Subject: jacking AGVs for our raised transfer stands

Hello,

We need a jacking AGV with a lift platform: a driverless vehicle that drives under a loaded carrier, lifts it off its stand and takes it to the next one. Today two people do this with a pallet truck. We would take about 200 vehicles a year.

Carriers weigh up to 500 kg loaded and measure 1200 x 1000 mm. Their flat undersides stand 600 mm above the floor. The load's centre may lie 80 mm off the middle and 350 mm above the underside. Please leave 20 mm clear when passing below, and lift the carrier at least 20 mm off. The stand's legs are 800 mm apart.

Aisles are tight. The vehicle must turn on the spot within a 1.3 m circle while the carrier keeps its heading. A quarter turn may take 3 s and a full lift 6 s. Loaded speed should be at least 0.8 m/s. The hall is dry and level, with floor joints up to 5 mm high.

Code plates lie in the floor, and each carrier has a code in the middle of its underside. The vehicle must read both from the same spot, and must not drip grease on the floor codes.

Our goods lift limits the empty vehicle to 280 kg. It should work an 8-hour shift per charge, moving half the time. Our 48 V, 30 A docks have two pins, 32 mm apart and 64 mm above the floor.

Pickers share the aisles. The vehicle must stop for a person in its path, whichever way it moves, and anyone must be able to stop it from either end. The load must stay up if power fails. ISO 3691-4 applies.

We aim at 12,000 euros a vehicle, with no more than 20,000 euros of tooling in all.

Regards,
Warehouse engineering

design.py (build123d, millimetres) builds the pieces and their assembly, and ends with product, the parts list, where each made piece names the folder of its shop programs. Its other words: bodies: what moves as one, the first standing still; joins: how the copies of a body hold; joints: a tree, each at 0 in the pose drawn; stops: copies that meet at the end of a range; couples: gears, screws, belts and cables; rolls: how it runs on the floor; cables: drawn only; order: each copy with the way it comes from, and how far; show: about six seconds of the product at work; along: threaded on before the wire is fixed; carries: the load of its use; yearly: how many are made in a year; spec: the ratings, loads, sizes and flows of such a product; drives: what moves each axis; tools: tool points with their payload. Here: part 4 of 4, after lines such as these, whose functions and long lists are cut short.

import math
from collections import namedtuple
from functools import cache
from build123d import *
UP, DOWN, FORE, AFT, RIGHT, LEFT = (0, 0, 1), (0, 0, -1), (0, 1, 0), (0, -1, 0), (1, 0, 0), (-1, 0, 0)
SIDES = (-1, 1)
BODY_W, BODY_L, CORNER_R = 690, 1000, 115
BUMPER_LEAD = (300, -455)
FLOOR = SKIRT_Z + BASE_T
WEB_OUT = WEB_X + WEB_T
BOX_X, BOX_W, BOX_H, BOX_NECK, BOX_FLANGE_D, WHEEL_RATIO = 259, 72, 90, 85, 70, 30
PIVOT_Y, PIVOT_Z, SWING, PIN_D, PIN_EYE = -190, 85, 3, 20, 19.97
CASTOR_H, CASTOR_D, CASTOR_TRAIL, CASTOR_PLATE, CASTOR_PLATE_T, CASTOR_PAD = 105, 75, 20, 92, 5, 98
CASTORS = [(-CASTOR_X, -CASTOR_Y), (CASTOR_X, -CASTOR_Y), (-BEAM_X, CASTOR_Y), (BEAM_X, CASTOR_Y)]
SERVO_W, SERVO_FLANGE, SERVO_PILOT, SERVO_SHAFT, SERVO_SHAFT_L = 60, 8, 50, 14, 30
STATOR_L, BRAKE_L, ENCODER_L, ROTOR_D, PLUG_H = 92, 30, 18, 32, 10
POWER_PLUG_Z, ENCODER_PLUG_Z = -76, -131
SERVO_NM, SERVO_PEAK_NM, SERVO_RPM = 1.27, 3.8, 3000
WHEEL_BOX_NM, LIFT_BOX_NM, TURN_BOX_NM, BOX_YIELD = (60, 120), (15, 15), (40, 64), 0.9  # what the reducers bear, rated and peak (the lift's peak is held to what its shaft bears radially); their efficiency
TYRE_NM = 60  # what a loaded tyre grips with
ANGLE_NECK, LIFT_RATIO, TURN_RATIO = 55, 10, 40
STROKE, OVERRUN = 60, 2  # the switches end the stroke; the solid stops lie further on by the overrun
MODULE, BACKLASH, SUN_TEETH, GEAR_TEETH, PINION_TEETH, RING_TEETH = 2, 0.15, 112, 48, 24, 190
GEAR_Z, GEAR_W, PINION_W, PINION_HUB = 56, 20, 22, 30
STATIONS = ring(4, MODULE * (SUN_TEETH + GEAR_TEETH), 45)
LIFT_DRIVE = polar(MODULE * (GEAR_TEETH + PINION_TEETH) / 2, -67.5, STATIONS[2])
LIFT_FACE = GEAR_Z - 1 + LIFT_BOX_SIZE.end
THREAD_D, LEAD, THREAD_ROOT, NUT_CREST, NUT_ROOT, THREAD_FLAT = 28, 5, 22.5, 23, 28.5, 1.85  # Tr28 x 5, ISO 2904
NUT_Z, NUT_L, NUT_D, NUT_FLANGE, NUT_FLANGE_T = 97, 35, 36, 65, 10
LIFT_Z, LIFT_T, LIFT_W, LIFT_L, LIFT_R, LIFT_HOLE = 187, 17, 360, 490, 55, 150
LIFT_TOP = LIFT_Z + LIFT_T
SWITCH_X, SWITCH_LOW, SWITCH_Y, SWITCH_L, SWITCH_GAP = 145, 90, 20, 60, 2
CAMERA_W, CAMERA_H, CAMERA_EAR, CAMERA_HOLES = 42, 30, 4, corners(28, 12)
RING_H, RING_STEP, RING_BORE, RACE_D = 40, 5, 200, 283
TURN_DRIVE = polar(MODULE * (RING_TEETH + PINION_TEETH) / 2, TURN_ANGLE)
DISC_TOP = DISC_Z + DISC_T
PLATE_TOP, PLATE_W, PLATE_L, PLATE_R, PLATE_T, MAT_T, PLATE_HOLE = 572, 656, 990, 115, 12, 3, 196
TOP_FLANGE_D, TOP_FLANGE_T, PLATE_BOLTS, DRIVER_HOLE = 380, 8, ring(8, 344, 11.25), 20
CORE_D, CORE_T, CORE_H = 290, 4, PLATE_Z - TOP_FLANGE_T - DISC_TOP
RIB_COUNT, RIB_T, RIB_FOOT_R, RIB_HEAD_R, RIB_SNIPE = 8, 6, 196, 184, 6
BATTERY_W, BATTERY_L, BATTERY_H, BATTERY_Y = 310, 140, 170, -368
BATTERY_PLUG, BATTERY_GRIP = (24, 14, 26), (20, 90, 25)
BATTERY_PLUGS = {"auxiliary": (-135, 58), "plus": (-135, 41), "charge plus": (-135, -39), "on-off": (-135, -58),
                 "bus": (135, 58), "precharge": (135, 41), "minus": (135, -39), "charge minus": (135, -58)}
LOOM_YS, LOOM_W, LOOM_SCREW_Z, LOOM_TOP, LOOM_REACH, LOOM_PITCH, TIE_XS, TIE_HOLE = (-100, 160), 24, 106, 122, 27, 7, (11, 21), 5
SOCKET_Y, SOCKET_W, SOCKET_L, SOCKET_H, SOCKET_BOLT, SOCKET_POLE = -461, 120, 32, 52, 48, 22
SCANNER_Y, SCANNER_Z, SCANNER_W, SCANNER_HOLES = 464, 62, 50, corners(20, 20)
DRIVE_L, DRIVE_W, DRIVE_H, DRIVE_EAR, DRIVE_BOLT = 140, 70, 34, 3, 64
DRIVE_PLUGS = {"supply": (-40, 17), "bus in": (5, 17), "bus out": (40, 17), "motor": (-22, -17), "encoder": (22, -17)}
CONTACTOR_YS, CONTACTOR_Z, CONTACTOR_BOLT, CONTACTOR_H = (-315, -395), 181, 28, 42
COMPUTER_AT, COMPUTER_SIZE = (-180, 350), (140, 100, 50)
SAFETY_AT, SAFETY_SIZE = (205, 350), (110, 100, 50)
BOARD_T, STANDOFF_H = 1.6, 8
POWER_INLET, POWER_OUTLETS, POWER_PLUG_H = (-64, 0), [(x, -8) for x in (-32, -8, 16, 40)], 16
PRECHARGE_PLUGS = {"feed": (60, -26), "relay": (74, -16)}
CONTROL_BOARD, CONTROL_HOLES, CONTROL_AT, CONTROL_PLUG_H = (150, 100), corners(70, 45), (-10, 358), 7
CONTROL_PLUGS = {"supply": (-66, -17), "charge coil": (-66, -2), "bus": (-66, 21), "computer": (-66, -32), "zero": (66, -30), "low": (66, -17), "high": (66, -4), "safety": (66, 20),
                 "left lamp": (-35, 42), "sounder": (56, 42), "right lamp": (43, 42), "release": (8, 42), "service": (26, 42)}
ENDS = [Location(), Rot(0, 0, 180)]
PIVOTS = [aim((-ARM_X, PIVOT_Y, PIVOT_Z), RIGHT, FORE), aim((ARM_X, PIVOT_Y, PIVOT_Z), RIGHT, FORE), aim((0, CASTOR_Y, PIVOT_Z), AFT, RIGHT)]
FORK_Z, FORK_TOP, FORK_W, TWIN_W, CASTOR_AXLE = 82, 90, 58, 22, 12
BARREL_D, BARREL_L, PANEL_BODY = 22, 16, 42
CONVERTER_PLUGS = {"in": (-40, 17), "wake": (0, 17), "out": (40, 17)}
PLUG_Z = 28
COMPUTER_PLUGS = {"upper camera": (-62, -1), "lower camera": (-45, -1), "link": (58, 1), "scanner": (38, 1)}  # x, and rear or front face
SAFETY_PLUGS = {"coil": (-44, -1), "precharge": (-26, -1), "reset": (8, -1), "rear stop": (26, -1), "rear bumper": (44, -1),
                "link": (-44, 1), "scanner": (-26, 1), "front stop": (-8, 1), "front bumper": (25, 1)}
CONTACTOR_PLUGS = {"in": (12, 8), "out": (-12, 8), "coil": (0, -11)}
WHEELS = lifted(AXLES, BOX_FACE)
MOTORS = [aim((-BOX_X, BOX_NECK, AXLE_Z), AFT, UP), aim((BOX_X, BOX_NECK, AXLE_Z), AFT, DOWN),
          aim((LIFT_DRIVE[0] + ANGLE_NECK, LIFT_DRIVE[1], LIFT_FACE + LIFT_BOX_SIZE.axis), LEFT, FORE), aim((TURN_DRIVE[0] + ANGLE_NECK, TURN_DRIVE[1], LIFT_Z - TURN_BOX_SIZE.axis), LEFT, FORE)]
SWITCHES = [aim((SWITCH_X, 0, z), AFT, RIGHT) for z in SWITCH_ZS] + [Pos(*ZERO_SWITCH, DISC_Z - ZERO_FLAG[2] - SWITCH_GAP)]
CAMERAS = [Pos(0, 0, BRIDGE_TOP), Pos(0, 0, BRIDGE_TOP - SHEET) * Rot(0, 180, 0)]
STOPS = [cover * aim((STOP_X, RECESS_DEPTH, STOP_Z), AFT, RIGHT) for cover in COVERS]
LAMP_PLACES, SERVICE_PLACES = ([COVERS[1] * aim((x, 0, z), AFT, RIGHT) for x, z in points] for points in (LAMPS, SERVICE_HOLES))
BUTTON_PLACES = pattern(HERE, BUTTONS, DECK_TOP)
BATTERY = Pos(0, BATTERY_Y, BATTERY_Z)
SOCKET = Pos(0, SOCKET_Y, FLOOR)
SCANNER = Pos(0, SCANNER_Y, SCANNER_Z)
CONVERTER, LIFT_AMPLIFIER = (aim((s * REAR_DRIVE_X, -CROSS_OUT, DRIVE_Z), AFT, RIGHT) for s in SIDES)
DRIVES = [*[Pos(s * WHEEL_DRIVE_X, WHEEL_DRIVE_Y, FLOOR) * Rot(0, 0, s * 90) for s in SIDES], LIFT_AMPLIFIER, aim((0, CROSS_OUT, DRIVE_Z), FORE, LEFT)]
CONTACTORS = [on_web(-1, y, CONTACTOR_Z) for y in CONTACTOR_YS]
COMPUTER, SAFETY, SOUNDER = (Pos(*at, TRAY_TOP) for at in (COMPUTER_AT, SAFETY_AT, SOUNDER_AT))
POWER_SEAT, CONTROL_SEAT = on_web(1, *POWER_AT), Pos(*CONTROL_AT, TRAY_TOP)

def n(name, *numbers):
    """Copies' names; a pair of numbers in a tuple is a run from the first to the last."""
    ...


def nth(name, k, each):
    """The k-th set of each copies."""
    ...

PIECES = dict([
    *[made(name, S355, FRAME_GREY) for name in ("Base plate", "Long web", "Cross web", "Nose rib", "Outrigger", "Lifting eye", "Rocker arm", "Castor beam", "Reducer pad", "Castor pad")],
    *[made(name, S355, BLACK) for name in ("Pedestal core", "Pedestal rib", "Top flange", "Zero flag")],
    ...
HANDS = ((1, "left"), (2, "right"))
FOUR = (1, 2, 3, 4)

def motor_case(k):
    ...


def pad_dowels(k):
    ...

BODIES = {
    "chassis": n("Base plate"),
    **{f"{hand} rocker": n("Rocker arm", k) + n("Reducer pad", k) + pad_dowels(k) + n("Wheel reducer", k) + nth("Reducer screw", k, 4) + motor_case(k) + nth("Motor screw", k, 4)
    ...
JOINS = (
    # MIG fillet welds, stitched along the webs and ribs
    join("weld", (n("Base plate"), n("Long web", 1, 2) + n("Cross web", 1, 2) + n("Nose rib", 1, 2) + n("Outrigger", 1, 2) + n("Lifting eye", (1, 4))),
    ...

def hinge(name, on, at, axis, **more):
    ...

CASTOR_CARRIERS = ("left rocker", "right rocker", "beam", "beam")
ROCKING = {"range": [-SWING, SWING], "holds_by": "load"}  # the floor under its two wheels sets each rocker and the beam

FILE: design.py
JOINTS = [
    *[hinge(f"{hand} rocker", "chassis", PIVOTS[k - 1].position, RIGHT, **ROCKING) for k, hand in HANDS],
    hinge("beam", "chassis", PIVOTS[2].position, AFT, **ROCKING),
    *[hinge(f"{hand} wheel", f"{hand} rocker", WHEELS[k - 1].position, LEFT) for k, hand in HANDS],
    *[hinge(f"{hand} rotor", f"{hand} rocker", MOTORS[k - 1].position, FORE) for k, hand in HANDS],
    *[hinge(f"swivel {k}", CASTOR_CARRIERS[k - 1], (*CASTORS[k - 1], FORK_TOP), UP) for k in FOUR],
    *[hinge(f"castor {k}", f"swivel {k}", (x, y - CASTOR_TRAIL, CASTOR_D / 2), LEFT) for k, (x, y) in zip(FOUR, CASTORS)],
    {"name": "lift", "type": "slide", "on": "chassis", "moves": "lift", "at": (0, 0, LIFT_Z), "axis": UP, "range": [-OVERRUN, STROKE + OVERRUN]},
    *[hinge(f"screw {k}", "chassis", (*STATIONS[k - 1], GEAR_Z), UP) for k in FOUR],
    hinge("sun", "chassis", (0, 0, GEAR_Z), UP), hinge("lift pinion", "chassis", (*LIFT_DRIVE, LIFT_FACE), UP), hinge("lift rotor", "chassis", MOTORS[2].position, RIGHT),
    hinge("turntable", "lift", (0, 0, LIFT_TOP + RING_H / 2), UP), hinge("turn pinion", "lift", (*TURN_DRIVE, LIFT_Z), UP), hinge("turn rotor", "lift", MOTORS[3].position, RIGHT),
]
STOPS_AT = [{"joint": joint, "at": angle, "between": arm + n("Buffer", 2 * k + b)}
            for k, (joint, arm) in enumerate((("left rocker", n("Rocker arm", 1)), ("right rocker", n("Rocker arm", 2)), ("beam", n("Castor beam")))) for b, angle in ((1, SWING), (2, -SWING))]
STOPS_AT += [{"joint": "lift", "at": -OVERRUN, "between": n("Ball bushing") + n("Guide foot")}, {"joint": "lift", "at": STROKE + OVERRUN, "between": n("Lift nut") + n("Stop washer")}]


def couple(follows, drive, ratio, between, **more):
    return {"follows": follows, "drive": drive, "ratio": ratio, "between": between, **more}


COUPLES = [
    *[couple(f"{hand} rotor", f"{hand} wheel", s * WHEEL_RATIO, n("Wheel reducer input", k) + n("Wheel reducer output", k), unit=True) for s, (k, hand) in zip(SIDES, HANDS)],
    couple("screw 3", "lift", -360 / LEAD, n("Lift screw", 3) + n("Lift nut", 3)),
    couple("sun", "screw 3", -GEAR_TEETH / SUN_TEETH, n("Sun gear") + n("Screw gear", 3)),
    *[couple(f"screw {k}", "sun", -SUN_TEETH / GEAR_TEETH, n("Screw gear", k) + n("Sun gear")) for k in (1, 2, 4)],
    couple("lift pinion", "screw 3", -GEAR_TEETH / PINION_TEETH, n("Pinion") + n("Screw gear", 3)),
    couple("lift rotor", "lift pinion", LIFT_RATIO, n("Lift reducer input") + n("Lift reducer output"), unit=True),
    couple("turn pinion", "turntable", -RING_TEETH / PINION_TEETH, n("Turn pinion") + n("Slewing gear")),
    couple("turn rotor", "turn pinion", TURN_RATIO, n("Turn reducer input") + n("Turn reducer output"), unit=True),
]


def drive(joint, k, ratio, bears, gain, speed):
    """The drive's current limit keeps the motor within what its reducer bears, or its tyre grips with; gain leads on from the reducer to the joint."""
    rated, peak = (round(min(motor * ratio * BOX_YIELD, most) * gain) for motor, most in zip((SERVO_NM, SERVO_PEAK_NM), bears))
    return {"joint": joint, "by": n("Servo stator", k) + n("Servo rotor", k), "rated": rated, "peak": peak, "speed": round(speed, 1), "brake": True}


LIFT_STAGE, TURN_STAGE = GEAR_TEETH / PINION_TEETH, RING_TEETH / PINION_TEETH
DRIVEN = [  # efficiencies: spur gears 0.94, greased screws 0.33
    *[drive(f"{hand} wheel", k, WHEEL_RATIO, [min(most, TYRE_NM) for most in WHEEL_BOX_NM], 1, SERVO_RPM * 6 / WHEEL_RATIO) for k, hand in HANDS],
    drive("lift", 3, LIFT_RATIO, LIFT_BOX_NM, LIFT_STAGE * 0.94 * 0.33 * 2000 * math.pi / LEAD, SERVO_RPM / 60 / LIFT_RATIO / LIFT_STAGE * LEAD),
    drive("turntable", 4, TURN_RATIO, TURN_BOX_NM, TURN_STAGE * 0.94, SERVO_RPM * 6 / TURN_RATIO / TURN_STAGE),
]


def cable(d, finish, *way):
    """A cable along straight runs with rounded corners; a body's name in the way says what carries the points after it, and a free corner hangs in a service loop."""
    body, knots = "chassis", []
    for step in way:
        if isinstance(step, str):
            body = step
        else:
            knots.append((body, Vector(step)))
    runs = [(b - a).normalized() for (_, a), (_, b) in zip(knots, knots[1:])]
    through = [(*knots[0], runs[0])]
    for (body, point), before, after in zip(knots[1:], runs, runs[1:]):
        setback = 3.2 * d * math.tan(math.radians(before.get_angle(after)) / 2)
        through += [(body, point - before * setback, before), (body, point + after * setback, after)][: 1 + (setback > 0.01)]
    through.append((*knots[-1], runs[-1]))
    return {"d": d, "finish": finish, "through": [[body, [round(v, 1) for v in point], [round(v, 3) for v in way]] for body, point, way in through if body != "free"]}


def lead(place, point, way, length):
    """A terminal, and the end of the straight run that leaves it."""
    return [(place * Pos(Vector(point) + Vector(way) * s)).position for s in (0, length)]


def socket_of(place, at, height, length):
    return lead(place, (*at, height + PLUG_H), UP, length)


def angled(place, at, height, way, length):
    """A socket with an angled plug, or a stud with a ring lug."""
    return lead(place, Vector(*at, height + PLUG_H / 2) + Vector(way) * 7, way, length)


def drive_plug(k, name, length, way=None):
    return angled(DRIVES[k], DRIVE_PLUGS[name], DRIVE_H, way, length) if way else socket_of(DRIVES[k], DRIVE_PLUGS[name], DRIVE_H, length)


def converter_plug(name, way, length):
    return angled(CONVERTER, CONVERTER_PLUGS[name], DRIVE_H, way, length)


def contactor_plug(k, name, length, way=None):
    return angled(CONTACTORS[k], CONTACTOR_PLUGS[name], CONTACTOR_H, way, length) if way else socket_of(CONTACTORS[k], CONTACTOR_PLUGS[name], CONTACTOR_H, length)


def battery_plug(name, length):
    x, y = BATTERY_PLUGS[name]
    side = math.copysign(1, x)
    return lead(BATTERY, (x + side * BATTERY_PLUG[0] / 2, y, BATTERY_H + BATTERY_PLUG[2] - 4), (side, 0, 0), length)


def socket_pole(side, length, way=None):
    return angled(SOCKET, (side * SOCKET_POLE, 6), SOCKET_H, way, length) if way else socket_of(SOCKET, (side * SOCKET_POLE, 6), SOCKET_H, length)


def motor_plug(k, z, length):
    return lead(MOTORS[k], (0, SERVO_W / 2 + PLUG_H, z), FORE, length)


def power_plug(at, length, height=POWER_PLUG_H):
    return lead(POWER_SEAT, (*at, STANDOFF_H + BOARD_T + height), UP, length)


def control_plug(name, length):
    return lead(CONTROL_SEAT, (*CONTROL_PLUGS[name], STANDOFF_H + BOARD_T + CONTROL_PLUG_H), UP, length)


def bumper_lead(k, length):
    return lead(ENDS[k], (*BUMPER_LEAD, FLOOR + 4), UP, length)


def camera_plug(k, length):
    return lead(CAMERAS[k], (0, -CAMERA_W / 2 - PLUG_H, CAMERA_H / 2), AFT, length)


def switch_tail(k, length):
    return lead(SWITCHES[k], (0, 0, -SWITCH_L), DOWN, length)


def scanner_plug(side, length):
    return lead(SCANNER, (side * (SCANNER_W / 2 + PLUG_H), -8, 22), (side, 0, 0), length)


def loom(side, column, row, *ys):
    """A cable's place in the loom along a long web, which passes under the disc's skirt."""
    return [(side * (WEB_OUT + 4.5 + column * LOOM_PITCH), y, LOOM_TOP + 3.5 + row * LOOM_PITCH) for y in ys]


def computer_plug(name, length):
    x, e = COMPUTER_PLUGS[name]
    return lead(COMPUTER, (x, e * (COMPUTER_SIZE[1] / 2 + PLUG_H), PLUG_Z), (0, e, 0), length)


def safety_plug(name, length):
    x, e = SAFETY_PLUGS[name]
    return lead(SAFETY, (x, e * (SAFETY_SIZE[1] / 2 + PLUG_H), PLUG_Z), (0, e, 0), length)


def tail(place, length):
    return lead(place, (0, 0, -PANEL_BODY), DOWN, length)


def into(points):
    return points[::-1]


# Supply rails
# - 48 V battery rail: 30 Ah pack, 50 A fuse in the pack; 6 mm2 cores from its plugs through the main contactor to the power board.
# - 48 V drive rail: the power board gives each servo drive a 15 A fuse and a 2 x 2.5 mm2 cable (10 A rated, 30 A for a second).
# - Precharge: the pack's fused precharge outlet, and a relay and 47 ohm on the power board, 1.2 A at first; the safety unit closes the relay 0.5 s before the main contactor.
# - 48 V charge rail: docking socket, charge contactor, the pack's charge plugs, 30 A; the controller closes the contactor once the converter reports the dock's voltage.
# - 24 V control rail: converter (6 A) with two diode-coupled inputs, the pack's fused auxiliary outlet and the docking socket, so that a flat or switched-off vehicle wakes at the dock;
#   controller board (5 A fuse, 4.2 A drawn at most); from there to the computer, the safety unit and, with the bus, the drives' logic.
# - 24 V brake rail, 1.2 A: from the control rail through two relay contacts of the safety unit in series, then with the bus to each drive's brake output.
# - Brake release: the spring-return key switch feeds the brake rail from the control rail or from the 24 V service inlet; the wheel drives alone answer it.
# - The power button switches the pack's on-off input, and with it all its outlets.
# Loads
# - Each servo motor and its brake: its own drive, by one hybrid cable; each encoder: the same drive, by a shielded cable.
# - The bus (CAN, 24 V, brake rail, release, two safe-torque-off channels) runs controller, left drive, turntable drive, right drive, lift drive; its CAN pair ends at the battery's BMS.
# - Both cameras and the scanner's data: the computer. Lift and zero switches, lamps, sounder, the charge contactor and its mirror contact: the controller board.
# - Both stop buttons, both bumpers, the scanner's field outputs, the reset button and the main contactor's mirror contact: the safety unit,
#   which opens safe torque off and the brake rail and drops the main contactor.
# - The scanner guards forward travel; the vehicle turns on the spot, and reverses only into the dock, at 30 mm/s.
# The looms lie on their brackets and are tied through the holes there; the ties are not drawn
RED, DARK, MOTOR, SIGNAL, BUS, SAFE = "red rubber", "black rubber", "orange rubber", "grey rubber", "purple rubber", "yellow rubber"
CABLES = [
    # Battery, contactors, docking socket, converter and precharge
    cable(6.5, RED, *battery_plug("plus", 0)[:1], *into(contactor_plug(0, "in", 36, FORE))),
    cable(6.5, RED, *contactor_plug(0, "out", 30), (-276, -250, 184), (-152, -248, 169), (164, -250, 173), (209, -246, 193), (296, -248, 205), (296, -360, 205), *into(power_plug((POWER_INLET[0] + 4, 0), 76))),
    cable(6.5, DARK, *battery_plug("minus", 125), *into(power_plug((POWER_INLET[0] - 4, 0), 50))),
    cable(5, RED, *battery_plug("charge plus", 0)[:1], *into(contactor_plug(1, "in", 36, FORE))),
    cable(5, RED, *socket_pole(-1, 22), (-150, -468, 122), (-275, -466, 150), *into(contactor_plug(1, "out", 30))),
    cable(5, DARK, *battery_plug("charge minus", 30), (177, -460, 222), (110, -456, 200), (80, -450, 135), *into(socket_pole(1, 30))),
    cable(3.5, DARK, *socket_pole(-1, 60, LEFT), (-183, -448, 108), (-183, -300, 120), (-150, -287, 122), *into(converter_plug("wake", AFT, 18))),
    cable(5, DARK, *battery_plug("auxiliary", 24), (-171, -300, 190), *into(converter_plug("in", LEFT, 48))),
    cable(4, DARK, *converter_plug("out", FORE, 16), (-150, -281, 177), (-150, -235, 174), (-200, -225, 168), *loom(-1, 0, 0, -130, 190), (-202, 246, 150), (-165, 275, 190), (-103, 286, 192), (-103, 341, 196), *into(control_plug("supply", 18))),
    cable(3, RED, *battery_plug("precharge", 100), (248, -300, 200), *into(power_plug(PRECHARGE_PLUGS["feed"], 30))),
    # Supplies of the left, turntable, right and lift drives
    cable(6, DARK, *power_plug(POWER_OUTLETS[0], 64), (284, -245, 166), (230, -188, 146), *loom(1, 2, 1, -130, 200), (206, 250, 138), (190, 345, 147), (-200, 345, 146), (-240, 350, 140), *into(drive_plug(0, "supply", 50))),
    cable(6, DARK, *power_plug(POWER_OUTLETS[1], 54), (272, -250, 160), (218, -190, 133), *loom(1, 1, 0, -130, 215), (195, 275, 153), (130, 316, 146), *into(drive_plug(3, "supply", 26))),
    cable(6, DARK, *power_plug(POWER_OUTLETS[2], 44), (262, -258, 152), (228, -200, 128), *loom(1, 2, 0, -130, 235), *into(drive_plug(1, "supply", 44))),
    cable(6, DARK, *power_plug(POWER_OUTLETS[3], 38), (256, -240, 186), (181, -240, 188), (142, -266, 171), *into(drive_plug(2, "supply", 20, FORE))),
    # Motors and encoders, with loops at the rockers and the lift plate
    cable(6, MOTOR, "left rocker", *motor_plug(0, POWER_PLUG_Z, 26), "free", (-326, 215, 140), "chassis", (-318, 300, 135), *into(drive_plug(0, "motor", 45))),
    cable(6, MOTOR, "right rocker", *motor_plug(1, POWER_PLUG_Z, 26), "free", (326, 215, 140), "chassis", (318, 265, 135), *into(drive_plug(1, "motor", 45))),
    cable(5, SIGNAL, "left rocker", *motor_plug(0, ENCODER_PLUG_Z, 30), "free", (-330, 250, 66), "chassis", (-326, 280, 104), *into(drive_plug(0, "encoder", 26))),
    cable(5, SIGNAL, "right rocker", *motor_plug(1, ENCODER_PLUG_Z, 30), "free", (330, 255, 66), "chassis", (326, 320, 104), *into(drive_plug(1, "encoder", 26))),
    cable(6, MOTOR, *motor_plug(2, POWER_PLUG_Z, 30), (42, -243, 80), *into(drive_plug(2, "motor", 26, AFT))),
    cable(5, SIGNAL, *motor_plug(2, ENCODER_PLUG_Z, 42), (28, -205, 67), (28, -275, 67), *into(drive_plug(2, "encoder", 38, AFT))),
    cable(6, MOTOR, "lift", *motor_plug(3, POWER_PLUG_Z, 21), "free", (10, 165, 62), (-12, 200, 62), "chassis", (22, 232, 76), *into(drive_plug(3, "motor", 30, AFT))),
    cable(5, SIGNAL, "lift", *motor_plug(3, ENCODER_PLUG_Z, 20), "free", (30, 150, 57), (-45, 165, 57), "chassis", (-22, 232, 74), *into(drive_plug(3, "encoder", 30, AFT))),
    # Bus, and the links to the computer and the safety unit
    cable(6, BUS, *control_plug("bus", 30), (-104, 345, 208), (-104, 288, 209), (-170, 273, 204), (-255, 262, 150), (-252, 300, 135), *into(drive_plug(0, "bus in", 45))),
    cable(6, BUS, *drive_plug(0, "bus out", 30), (-225, 320, 135), (-60, 330, 136), *into(drive_plug(3, "bus in", 42))),
    cable(6, BUS, *drive_plug(3, "bus out", 24), (-10, 322, 128), (215, 330, 134), *into(drive_plug(1, "bus in", 48))),
    cable(6, BUS, *drive_plug(1, "bus out", 62), (215, 308, 146), (200, 265, 130), *loom(1, 0, 0, 215, -130), (202, -228, 163), (160, -268, 167), *into(drive_plug(2, "bus in", 23, FORE))),
    cable(6, BUS, *drive_plug(2, "bus out", 50, RIGHT), (172, -298, 190), *into(battery_plug("bus", 26))),
    cable(4, SIGNAL, *control_plug("computer", 23), (-96, 350, 184), (-88, 426, 172), *into(computer_plug("link", 16))),
    cable(6, SAFE, *control_plug("safety", 26), (110, 432, 202), *into(safety_plug("link", 24))),
    # Coils
    cable(4, SIGNAL, *contactor_plug(1, "coil", 38), (-284, -250, 166), (-228, -185, 135), *loom(-1, 1, 0, -130, 190), (-208, 250, 146), (-160, 269, 180), (-107, 282, 197), (-107, 356, 189), *into(control_plug("charge coil", 17))),
    cable(4, SAFE, *contactor_plug(0, "coil", 16), (-262, -246, 166), (-180, -247, 165), (-130, -262, 168), (136, -263, 168), (179, -238, 167), (206, -202, 160), *loom(1, 0, 2, -130, 200), (197, 250, 160), *into(safety_plug("coil", 22))),
    cable(3, SAFE, *power_plug(PRECHARGE_PLUGS["relay"], 36, CONTROL_PLUG_H), (246, -240, 156), (212, -195, 146), *loom(1, 0, 1, -130, 200), (200, 255, 150), *into(safety_plug("precharge", 16))),
    # Stop buttons, bumpers, scanner, and the deck's buttons with their service loops
    cable(4, SAFE, *tail(STOPS[0], 12), (183, -395, 172), (183, -275, 200), (182, -240, 212), (216, -228, 180), (214, -195, 160), *loom(1, 1, 2, -130, 200), (222, 250, 160), *into(safety_plug("rear stop", 18))),
    cable(4, SAFE, *bumper_lead(0, 122), (304, -240, 162), (236, -170, 156), *loom(1, 2, 2, -120, 200), (236, 250, 160), *into(safety_plug("rear bumper", 18))),
    cable(3.5, SAFE, *tail(BUTTON_PLACES[1], 90), (80, -474, 108), (95, -474, 190), (118, -474, 190), (122, -468, 116), (250, -472, 130), (290, -425, 160), (294, -240, 158), (226, -180, 150), *loom(1, 1, 1, -130, 200), (210, 252, 152), *into(safety_plug("reset", 18))),
    cable(3.5, SIGNAL, *battery_plug("on-off", 26), (-173, -455, 215), (-165, -458, 135), (-130, -458, 135), (-115, -470, 205), (-85, -470, 205), (-75, -474, 130), *into(tail(BUTTON_PLACES[0], 75))),
    cable(4, SAFE, *lead(STOPS[1], (0, 10, 6 - PANEL_BODY), FORE, 47), (197, 438, 226), *into(safety_plug("front stop", 26))),
    cable(4, SAFE, *bumper_lead(1, 104), (-250, 438, 146), (230, 438, 146), *into(safety_plug("front bumper", 28))),
    cable(4, SIGNAL, *scanner_plug(-1, 85), (-135, 452, 130), *into(computer_plug("scanner", 40))),
    cable(4, SAFE, *scanner_plug(1, 90), (179, 450, 120), *into(safety_plug("scanner", 38))),
    # Front cover and sounder
    cable(3.5, SIGNAL, *tail(LAMP_PLACES[0], 18), *into(control_plug("right lamp", 17))),
    cable(3.5, SIGNAL, *tail(LAMP_PLACES[1], 18), *into(control_plug("left lamp", 17))),
    cable(3.5, SIGNAL, *tail(SERVICE_PLACES[0], 14), (-2, 440, 178), (-2, 424, 200), *into(control_plug("release", 22))),
    cable(3.5, DARK, *tail(SERVICE_PLACES[1], 22), (16, 428, 178), (16, 421, 204), *into(control_plug("service", 26))),
    cable(3, SIGNAL, *lead(SOUNDER, (-13, 0, 24), UP, 12), *into(control_plug("sounder", 16))),
    # Cameras and switches
    cable(5, SIGNAL, *camera_plug(0, 22), (-206, -53, 166), *loom(-1, 1, 1, 60, 190), (-208, 228, 146), (-236, 250, 166), *into(computer_plug("upper camera", 22))),
    cable(5, SIGNAL, *camera_plug(1, 32), (-150, -63, 166), (-216, -63, 166), *loom(-1, 2, 0, 40, 190), (-218, 250, 146), *into(computer_plug("lower camera", 22))),
    cable(3.5, SIGNAL, *switch_tail(0, 16), (174, 80, SWITCH_LOW + 1), (174, 84, 166), (202, 86, 166), *loom(1, 0, 3, 130, 200), (198, 232, 168), (150, 270, 172), (100, 295, 196), (88, 341, 198), *into(control_plug("low", 18))),
    cable(3.5, SIGNAL, *switch_tail(1, 13), (210, 73, 166), *loom(1, 1, 3, 130, 200), (203, 236, 172), (152, 274, 178), (108, 298, 202), (94, 354, 204), *into(control_plug("high", 22))),
    cable(3.5, SIGNAL, "lift", *switch_tail(2, 13), "free", (-3, 232, 165), (0, 262, 170), "chassis", (70, 266, 170), (112, 280, 170), (86, 305, 190), (82, 328, 192), *into(control_plug("zero", 14))),
]


def put(names, way=UP, travel=40, **more):
    return {"put": names, "from": way, "travel": travel, **more}


def unit(name, steps, way=UP, travel=260, **more):
    """Built aside, then put in as one."""
    return [{"group": name, "steps": [{"put": steps[0]}, *steps[1:]]}, put(["@" + name], way, travel, **more)]


def motor_steps(k, way):
    return [put(motor_case(k) + n("Servo rotor", k), way, 40), put(nth("Motor screw", k, 4), way, 150), put(n("Clamp screw", k), (LEFT, RIGHT, UP, UP)[k - 1])]


def castor_steps(k):
    return [put(n("Castor plate", k) + n("Castor fork", k) + n("Castor wheels", k), DOWN), put(nth("Washer", k, 4), DOWN), put(nth("Castor screw", k, 4), DOWN)]


def pivot_steps(k, way):
    steps = [put(n("Pivot pin", k), way, 110)]
    for seat, side in ((2 * k - 1, way), (2 * k, tuple(-v for v in way))):
        steps += [put(n("Pivot spacer", seat), side, 50), put(n("Pivot bearing inner", seat) + n("Pivot bearing outer", seat), side), put(n("Bearing seat", seat), side)]
    return steps


def pinion_steps(name, k, way):
    return [put(n(name), way, 60), put(n("End washer", 4 + k), way), put(n("End screw", 8 + k), way)]


def rocker(k, hand, out):
    return unit(f"{hand} rocker", [
        n("Rocker arm", k), put(n("Reducer pad", k) + n("Castor pad", k), DOWN), put(pad_dowels(k), DOWN, 20), *pivot_steps(k, RIGHT), *castor_steps(k),
        put(n("Wheel reducer", k) + n("Wheel reducer input", k) + n("Wheel reducer output", k), DOWN), put(nth("Reducer screw", k, 4)), *motor_steps(k, FORE),
        *unit(f"{hand} wheel", [n("Wheel hub", k), {"put": n("Tyre", k), "in_place": "poured"}], out, 60), put(nth("Wheel screw", k, 6), out, 60)])


def station(k):
    """The thrust bearing comes apart: its shaft washer is pressed on the screw under the bench press, up to the gear, and its seat with the balls is laid in the bed."""
    return [put(n("Bearing inner", k) + n("Bearing outer", k), DOWN, 30), put(n("Thrust seat", k)),
            *unit(f"screw {k}", [n("Lift screw", k), put(n("Stop pin", k), travel=15), put(n("Key", k), RIGHT, 15), put(n("Screw gear", k), DOWN, 60),
                                 put(n("Thrust washer", k), DOWN, 30)], UP, 80)]


# The jack is built and run on the bench, where its underside is free. Its nuts are spun to one height on a gauge block; they centre themselves under the slots.
JACK = [
    n("Lift bed"), put(n("Dowel", 23, 24), travel=20), put(n("Guide foot", (1, 4))), put(n("Housing screw", (1, 16))), put(n("Guide shaft", (1, 4)), travel=60),
    *unit("sun", [n("Sun hub"), put(n("Sun bearing inner") + n("Sun bearing outer")), put(n("Sun gear"))], UP, 200),
    put(n("Floor pane")), put(n("Bearing cap")), put(n("Cap screw", 1, 2)),
    *unit("cameras", [n("Camera bridge"), put(n("Camera", 2), DOWN, 80), put(n("Camera", 1)), put(n("Camera screw", 1, 2))], UP, 170), put(n("Cap screw", 3, 4)),
    *[step for k in FOUR for step in station(k)], put(n("End washer", (1, 4)), DOWN, 20), put(n("End screw", (1, 4)), DOWN, 20),
    *unit("lift drive", [n("Lift drive mount"), put(n("Lift reducer") + n("Lift reducer input") + n("Lift reducer output"), travel=60), put(n("Flange screw", (1, 4)), DOWN, 60),
                         *pinion_steps("Pinion", 1, DOWN), *motor_steps(3, RIGHT)]),
    put(n("Mount screw", (1, 3)), DOWN),
    *[step for k in FOUR for step in unit(f"nut {k}", [n("Lift nut", k), put(n("Nut carrier", k)), put(nth("Nut screw", k, 3), DOWN)], UP, 105, lead=LEAD, at=(*STATIONS[k - 1], NUT_Z))],
    put(n("Grease nipple", 1, 4), RIGHT, 10), put(n("Grease nipple", 2, 3), LEFT, 10), put(n("Stop washer", (1, 4))), put(n("End screw", (5, 8))),
    put(n("Switch bracket"), travel=200), put(n("Switch screw", 1, 2)),
    put(n("Inductive switch", 1, 2), AFT, 65), put(n("Switch nut", 1, 3), AFT, 25), put(n("Switch nut", 2, 4), FORE, 42),
]
ORDER = [
    {"put": n("Base plate")}, put(n("Cross web", 1, 2)), put(n("Long web", 1, 2), travel=140), put(n("Nose rib", 1, 2) + n("Outrigger", 1, 2) + n("Lifting eye", (1, 4)), travel=140),
    {"put": n("Lift grommet") + n("Turn grommet"), "in_place": "threaded"}, put(n("Edge strip", (1, 4)), travel=10), put(n("Dowel", (1, 18)) + n("Buffer", (1, 6))),
    put(n("Servo drive", 4), FORE), put(n("Unit screw", 7, 8), FORE), put(n("Servo drive", 3) + n("Converter"), AFT), put(n("Unit screw", 5, 6, 9, 10), AFT),
    *[step for k, out in ((1, LEFT), (2, RIGHT)) for step in (put(nth("Loom bracket", k, 2), out), put(nth("Loom screw", k, 4), out, 20))],
    *rocker(1, "left", LEFT), *rocker(2, "right", RIGHT),
    *unit("beam", [n("Castor beam"), put(n("Castor pad", 3, 4), DOWN), *pivot_steps(3, AFT), *castor_steps(3), *castor_steps(4)]),
    put(n("Seat screw", (1, 12))), put(n("Wheel guard", 1, 2), travel=170),
    *unit("jack", JACK), put(n("Bed screw", (1, 10))),
    *unit("lift plate", [n("Lift plate"), put(n("Bushing spacer", (1, 4)), DOWN), put(n("Ball bushing", (1, 4)), DOWN), put(n("Bushing screw", (1, 16)), DOWN, 70),
                         put(n("Lift flag"), DOWN), put(n("Guard screw", 1, 2), DOWN), put(n("Inductive switch", 3), travel=70), put(n("Switch nut", 5)),
                         *unit("turntable drive", [n("Turn reducer") + n("Turn reducer input") + n("Turn reducer output"), *motor_steps(4, RIGHT)], DOWN, 80),
                         put(n("Turn screw", (1, 4))), *pinion_steps("Turn pinion", 2, UP)]),
    put(n("Slot washer", (1, 12))), put(n("Carrier screw", (1, 12))), put(n("Sight pane")),
    put(n("Slewing inner") + n("Slewing gear"), travel=60), put(n("Ring screw", (1, 8)), travel=50), put(n("Pinion guard")), put(n("Guard screw", (3, 8))),
    put(n("Servo drive", 1, 2), travel=60), put(n("Unit screw", (1, 4))), put(n("Contactor", 1, 2), LEFT), put(n("Unit screw", (11, 14)), LEFT),
    put(n("Standoff", (1, 4)), RIGHT, 20), put(n("Power board"), RIGHT, 20), put(n("Power post", (1, 4)), RIGHT, 8),
    *unit("power lid", [n("Power lid"), put(n("Plug grommet", (1, 5)) + n("Lead grommet", 1, 2), RIGHT, 8)], RIGHT, 45), put(n("Board screw", (1, 4)), RIGHT),
    *[step for k in FOUR for step in unit(f"bracket {k}", [n("Cover bracket", k), put(nth("Clinch nut", k, 2), FORE if k < 3 else AFT, 10)], UP, 60)],
    *unit("scanner", [n("Scanner bracket"), put(n("Scanner")), put(n("Unit screw", 21, 22), DOWN)], UP, 100),
    put(n("Charging socket"), travel=80), put(n("Port surround"), travel=80), put(n("Bracket screw", (1, 16))), put(n("Tray pillar", (1, 4)) + n("Deck pillar", (1, 4))),
    put(n("Bumper", 1, 2), DOWN, 14), put(n("Base screw", 1, 2) + n("Floor screw", (1, 8)) + n("Bumper screw", (1, 10)), DOWN, 17),
    *unit("tray", [n("Electronics tray"), put(n("Sounder")), put(n("Unit screw", 19, 20)), put(n("Standoff", (5, 8))), put(n("Controller board")), put(n("Controller post", (1, 4)))], UP, 100),
    put(n("Pillar screw", (5, 8))), put(n("Computer") + n("Safety unit"), travel=100), put(n("Unit screw", (15, 18))), put(n("Antenna", 1, 2), LEFT, 20),
    put(n("Controller lid"), travel=80), put(n("Board screw", (5, 8)), travel=70), put(n("Battery tray"), travel=220),
    *[step for k, out in ((1, LEFT), (2, RIGHT)) for step in (
        {"group": f"panel {k}", "steps": [{"put": n("Side panel", k)}, put(nth("Clinch nut", 2 + k, 4), DOWN, 10), put(n("Number plate", k), out, 10)]},
        {"put": [f"@panel {k}"], "path": [(0, 0, 10), (60 * out[0], 0, 0)]})],
    *unit("rear cover", [n("Rear cover"), put(n("Stop button", 1), AFT, 70), put(n("Panel nut", 1), FORE, 50)], AFT, 170), put(n("Cover screw", (1, 4)), AFT, 20),
    *unit("front cover", [n("Front cover"), put(n("Stop button", 2) + n("Lamp", 1, 2) + n("Release switch") + n("Service inlet"), FORE, 70), put(n("Panel nut", 2, 3, 4, 7, 8), AFT, 50)], FORE, 170),
    put(n("Cover screw", (5, 8)), FORE, 20),
    *unit("pedestal", [n("Disc"), put(n("Zero flag") + n("Disc skirt"), DOWN, 10), put(n("Pedestal core")), put(n("Pedestal rib", (1, RIB_COUNT)), travel=CORE_H + 10), put(n("Top flange"))], UP, 80),
    put(n("Disc screw", (1, 8)), travel=CORE_H + 40), put(n("Load plate")), put(n("Load mat")),
    *[{"put": piece, "path": [(0, 0, -30), (2 * x, 2 * y, 0)]} for k, (x, y) in enumerate(PLATE_BOLTS, 1) for piece in (n("Washer", 16 + k), n("Plate screw", k))],
    # The pack goes in last, as it does when it is changed
    {"put": n("Battery"), "path": [(0, 0, DISC_TOP), (0, -BODY_L / 2, 0)]},
    {"group": "strap", "steps": [{"put": n("Battery strap")}, put(n("Strap pad"), DOWN, 200)]}, {"put": ["@strap"], "path": [(0, 0, DISC_TOP), (0, -BODY_L / 2, 0)]}, put(n("Battery screw", (1, 4)), travel=DISC_TOP),
    put(n("Cover stay", 1, 2), travel=20),
    {"group": "rear deck", "steps": [{"put": n("Rear deck")}, put(n("Power button") + n("Reset button"), travel=50), put(n("Panel nut", 5, 6), DOWN, 50)]},
    {"put": ["@rear deck"], "path": [(0, 0, PANEL_BODY + 8), (0, -BODY_L / 2, 0)]}, {"put": n("Front deck"), "path": [(0, 0, PANEL_BODY + 8), (0, BODY_L / 2, 0)]},
    put(n("Deck screw", (1, 8)) + n("Pillar screw", (1, 4))),
]

PAYLOAD = 500
product = {
    "name": "Jacking AGV with pedestal platform",
    "yearly": 200,
    "pieces": PIECES, "bodies": BODIES, "joins": JOINS, "joints": JOINTS, "stops": STOPS_AT, "couples": COUPLES, "drives": DRIVEN, "cables": CABLES, "order": ORDER,
    "rolls": {"along": FORE, "wheels": [[f"{hand} wheel", f"Tyre-{k}"] for k, hand in HANDS] + [[f"castor {k}", f"Castor wheels-{k}"] for k in FOUR]},
    "tools": [{"on": "Load mat-1", "at": (0, 0, PLATE_TOP), "payload_kg": PAYLOAD}],
    "carries": [{"on": n("Load mat"), "newtons": PAYLOAD * 9.81}],
    "spec": {"size": [BODY_L, BODY_W, PLATE_TOP], "grams": 220000, "volts": 48, "run_hours": 8},
    "show": [{"move": {"roll": 400}, "seconds": 1.2}, {"move": {"lift": STROKE}, "seconds": 1.5}, {"move": {"turntable": 180}, "seconds": 2},
             {"move": {"roll": 0}, "seconds": 1.2}, {"move": {"lift": 0}, "seconds": 1.2}],
}
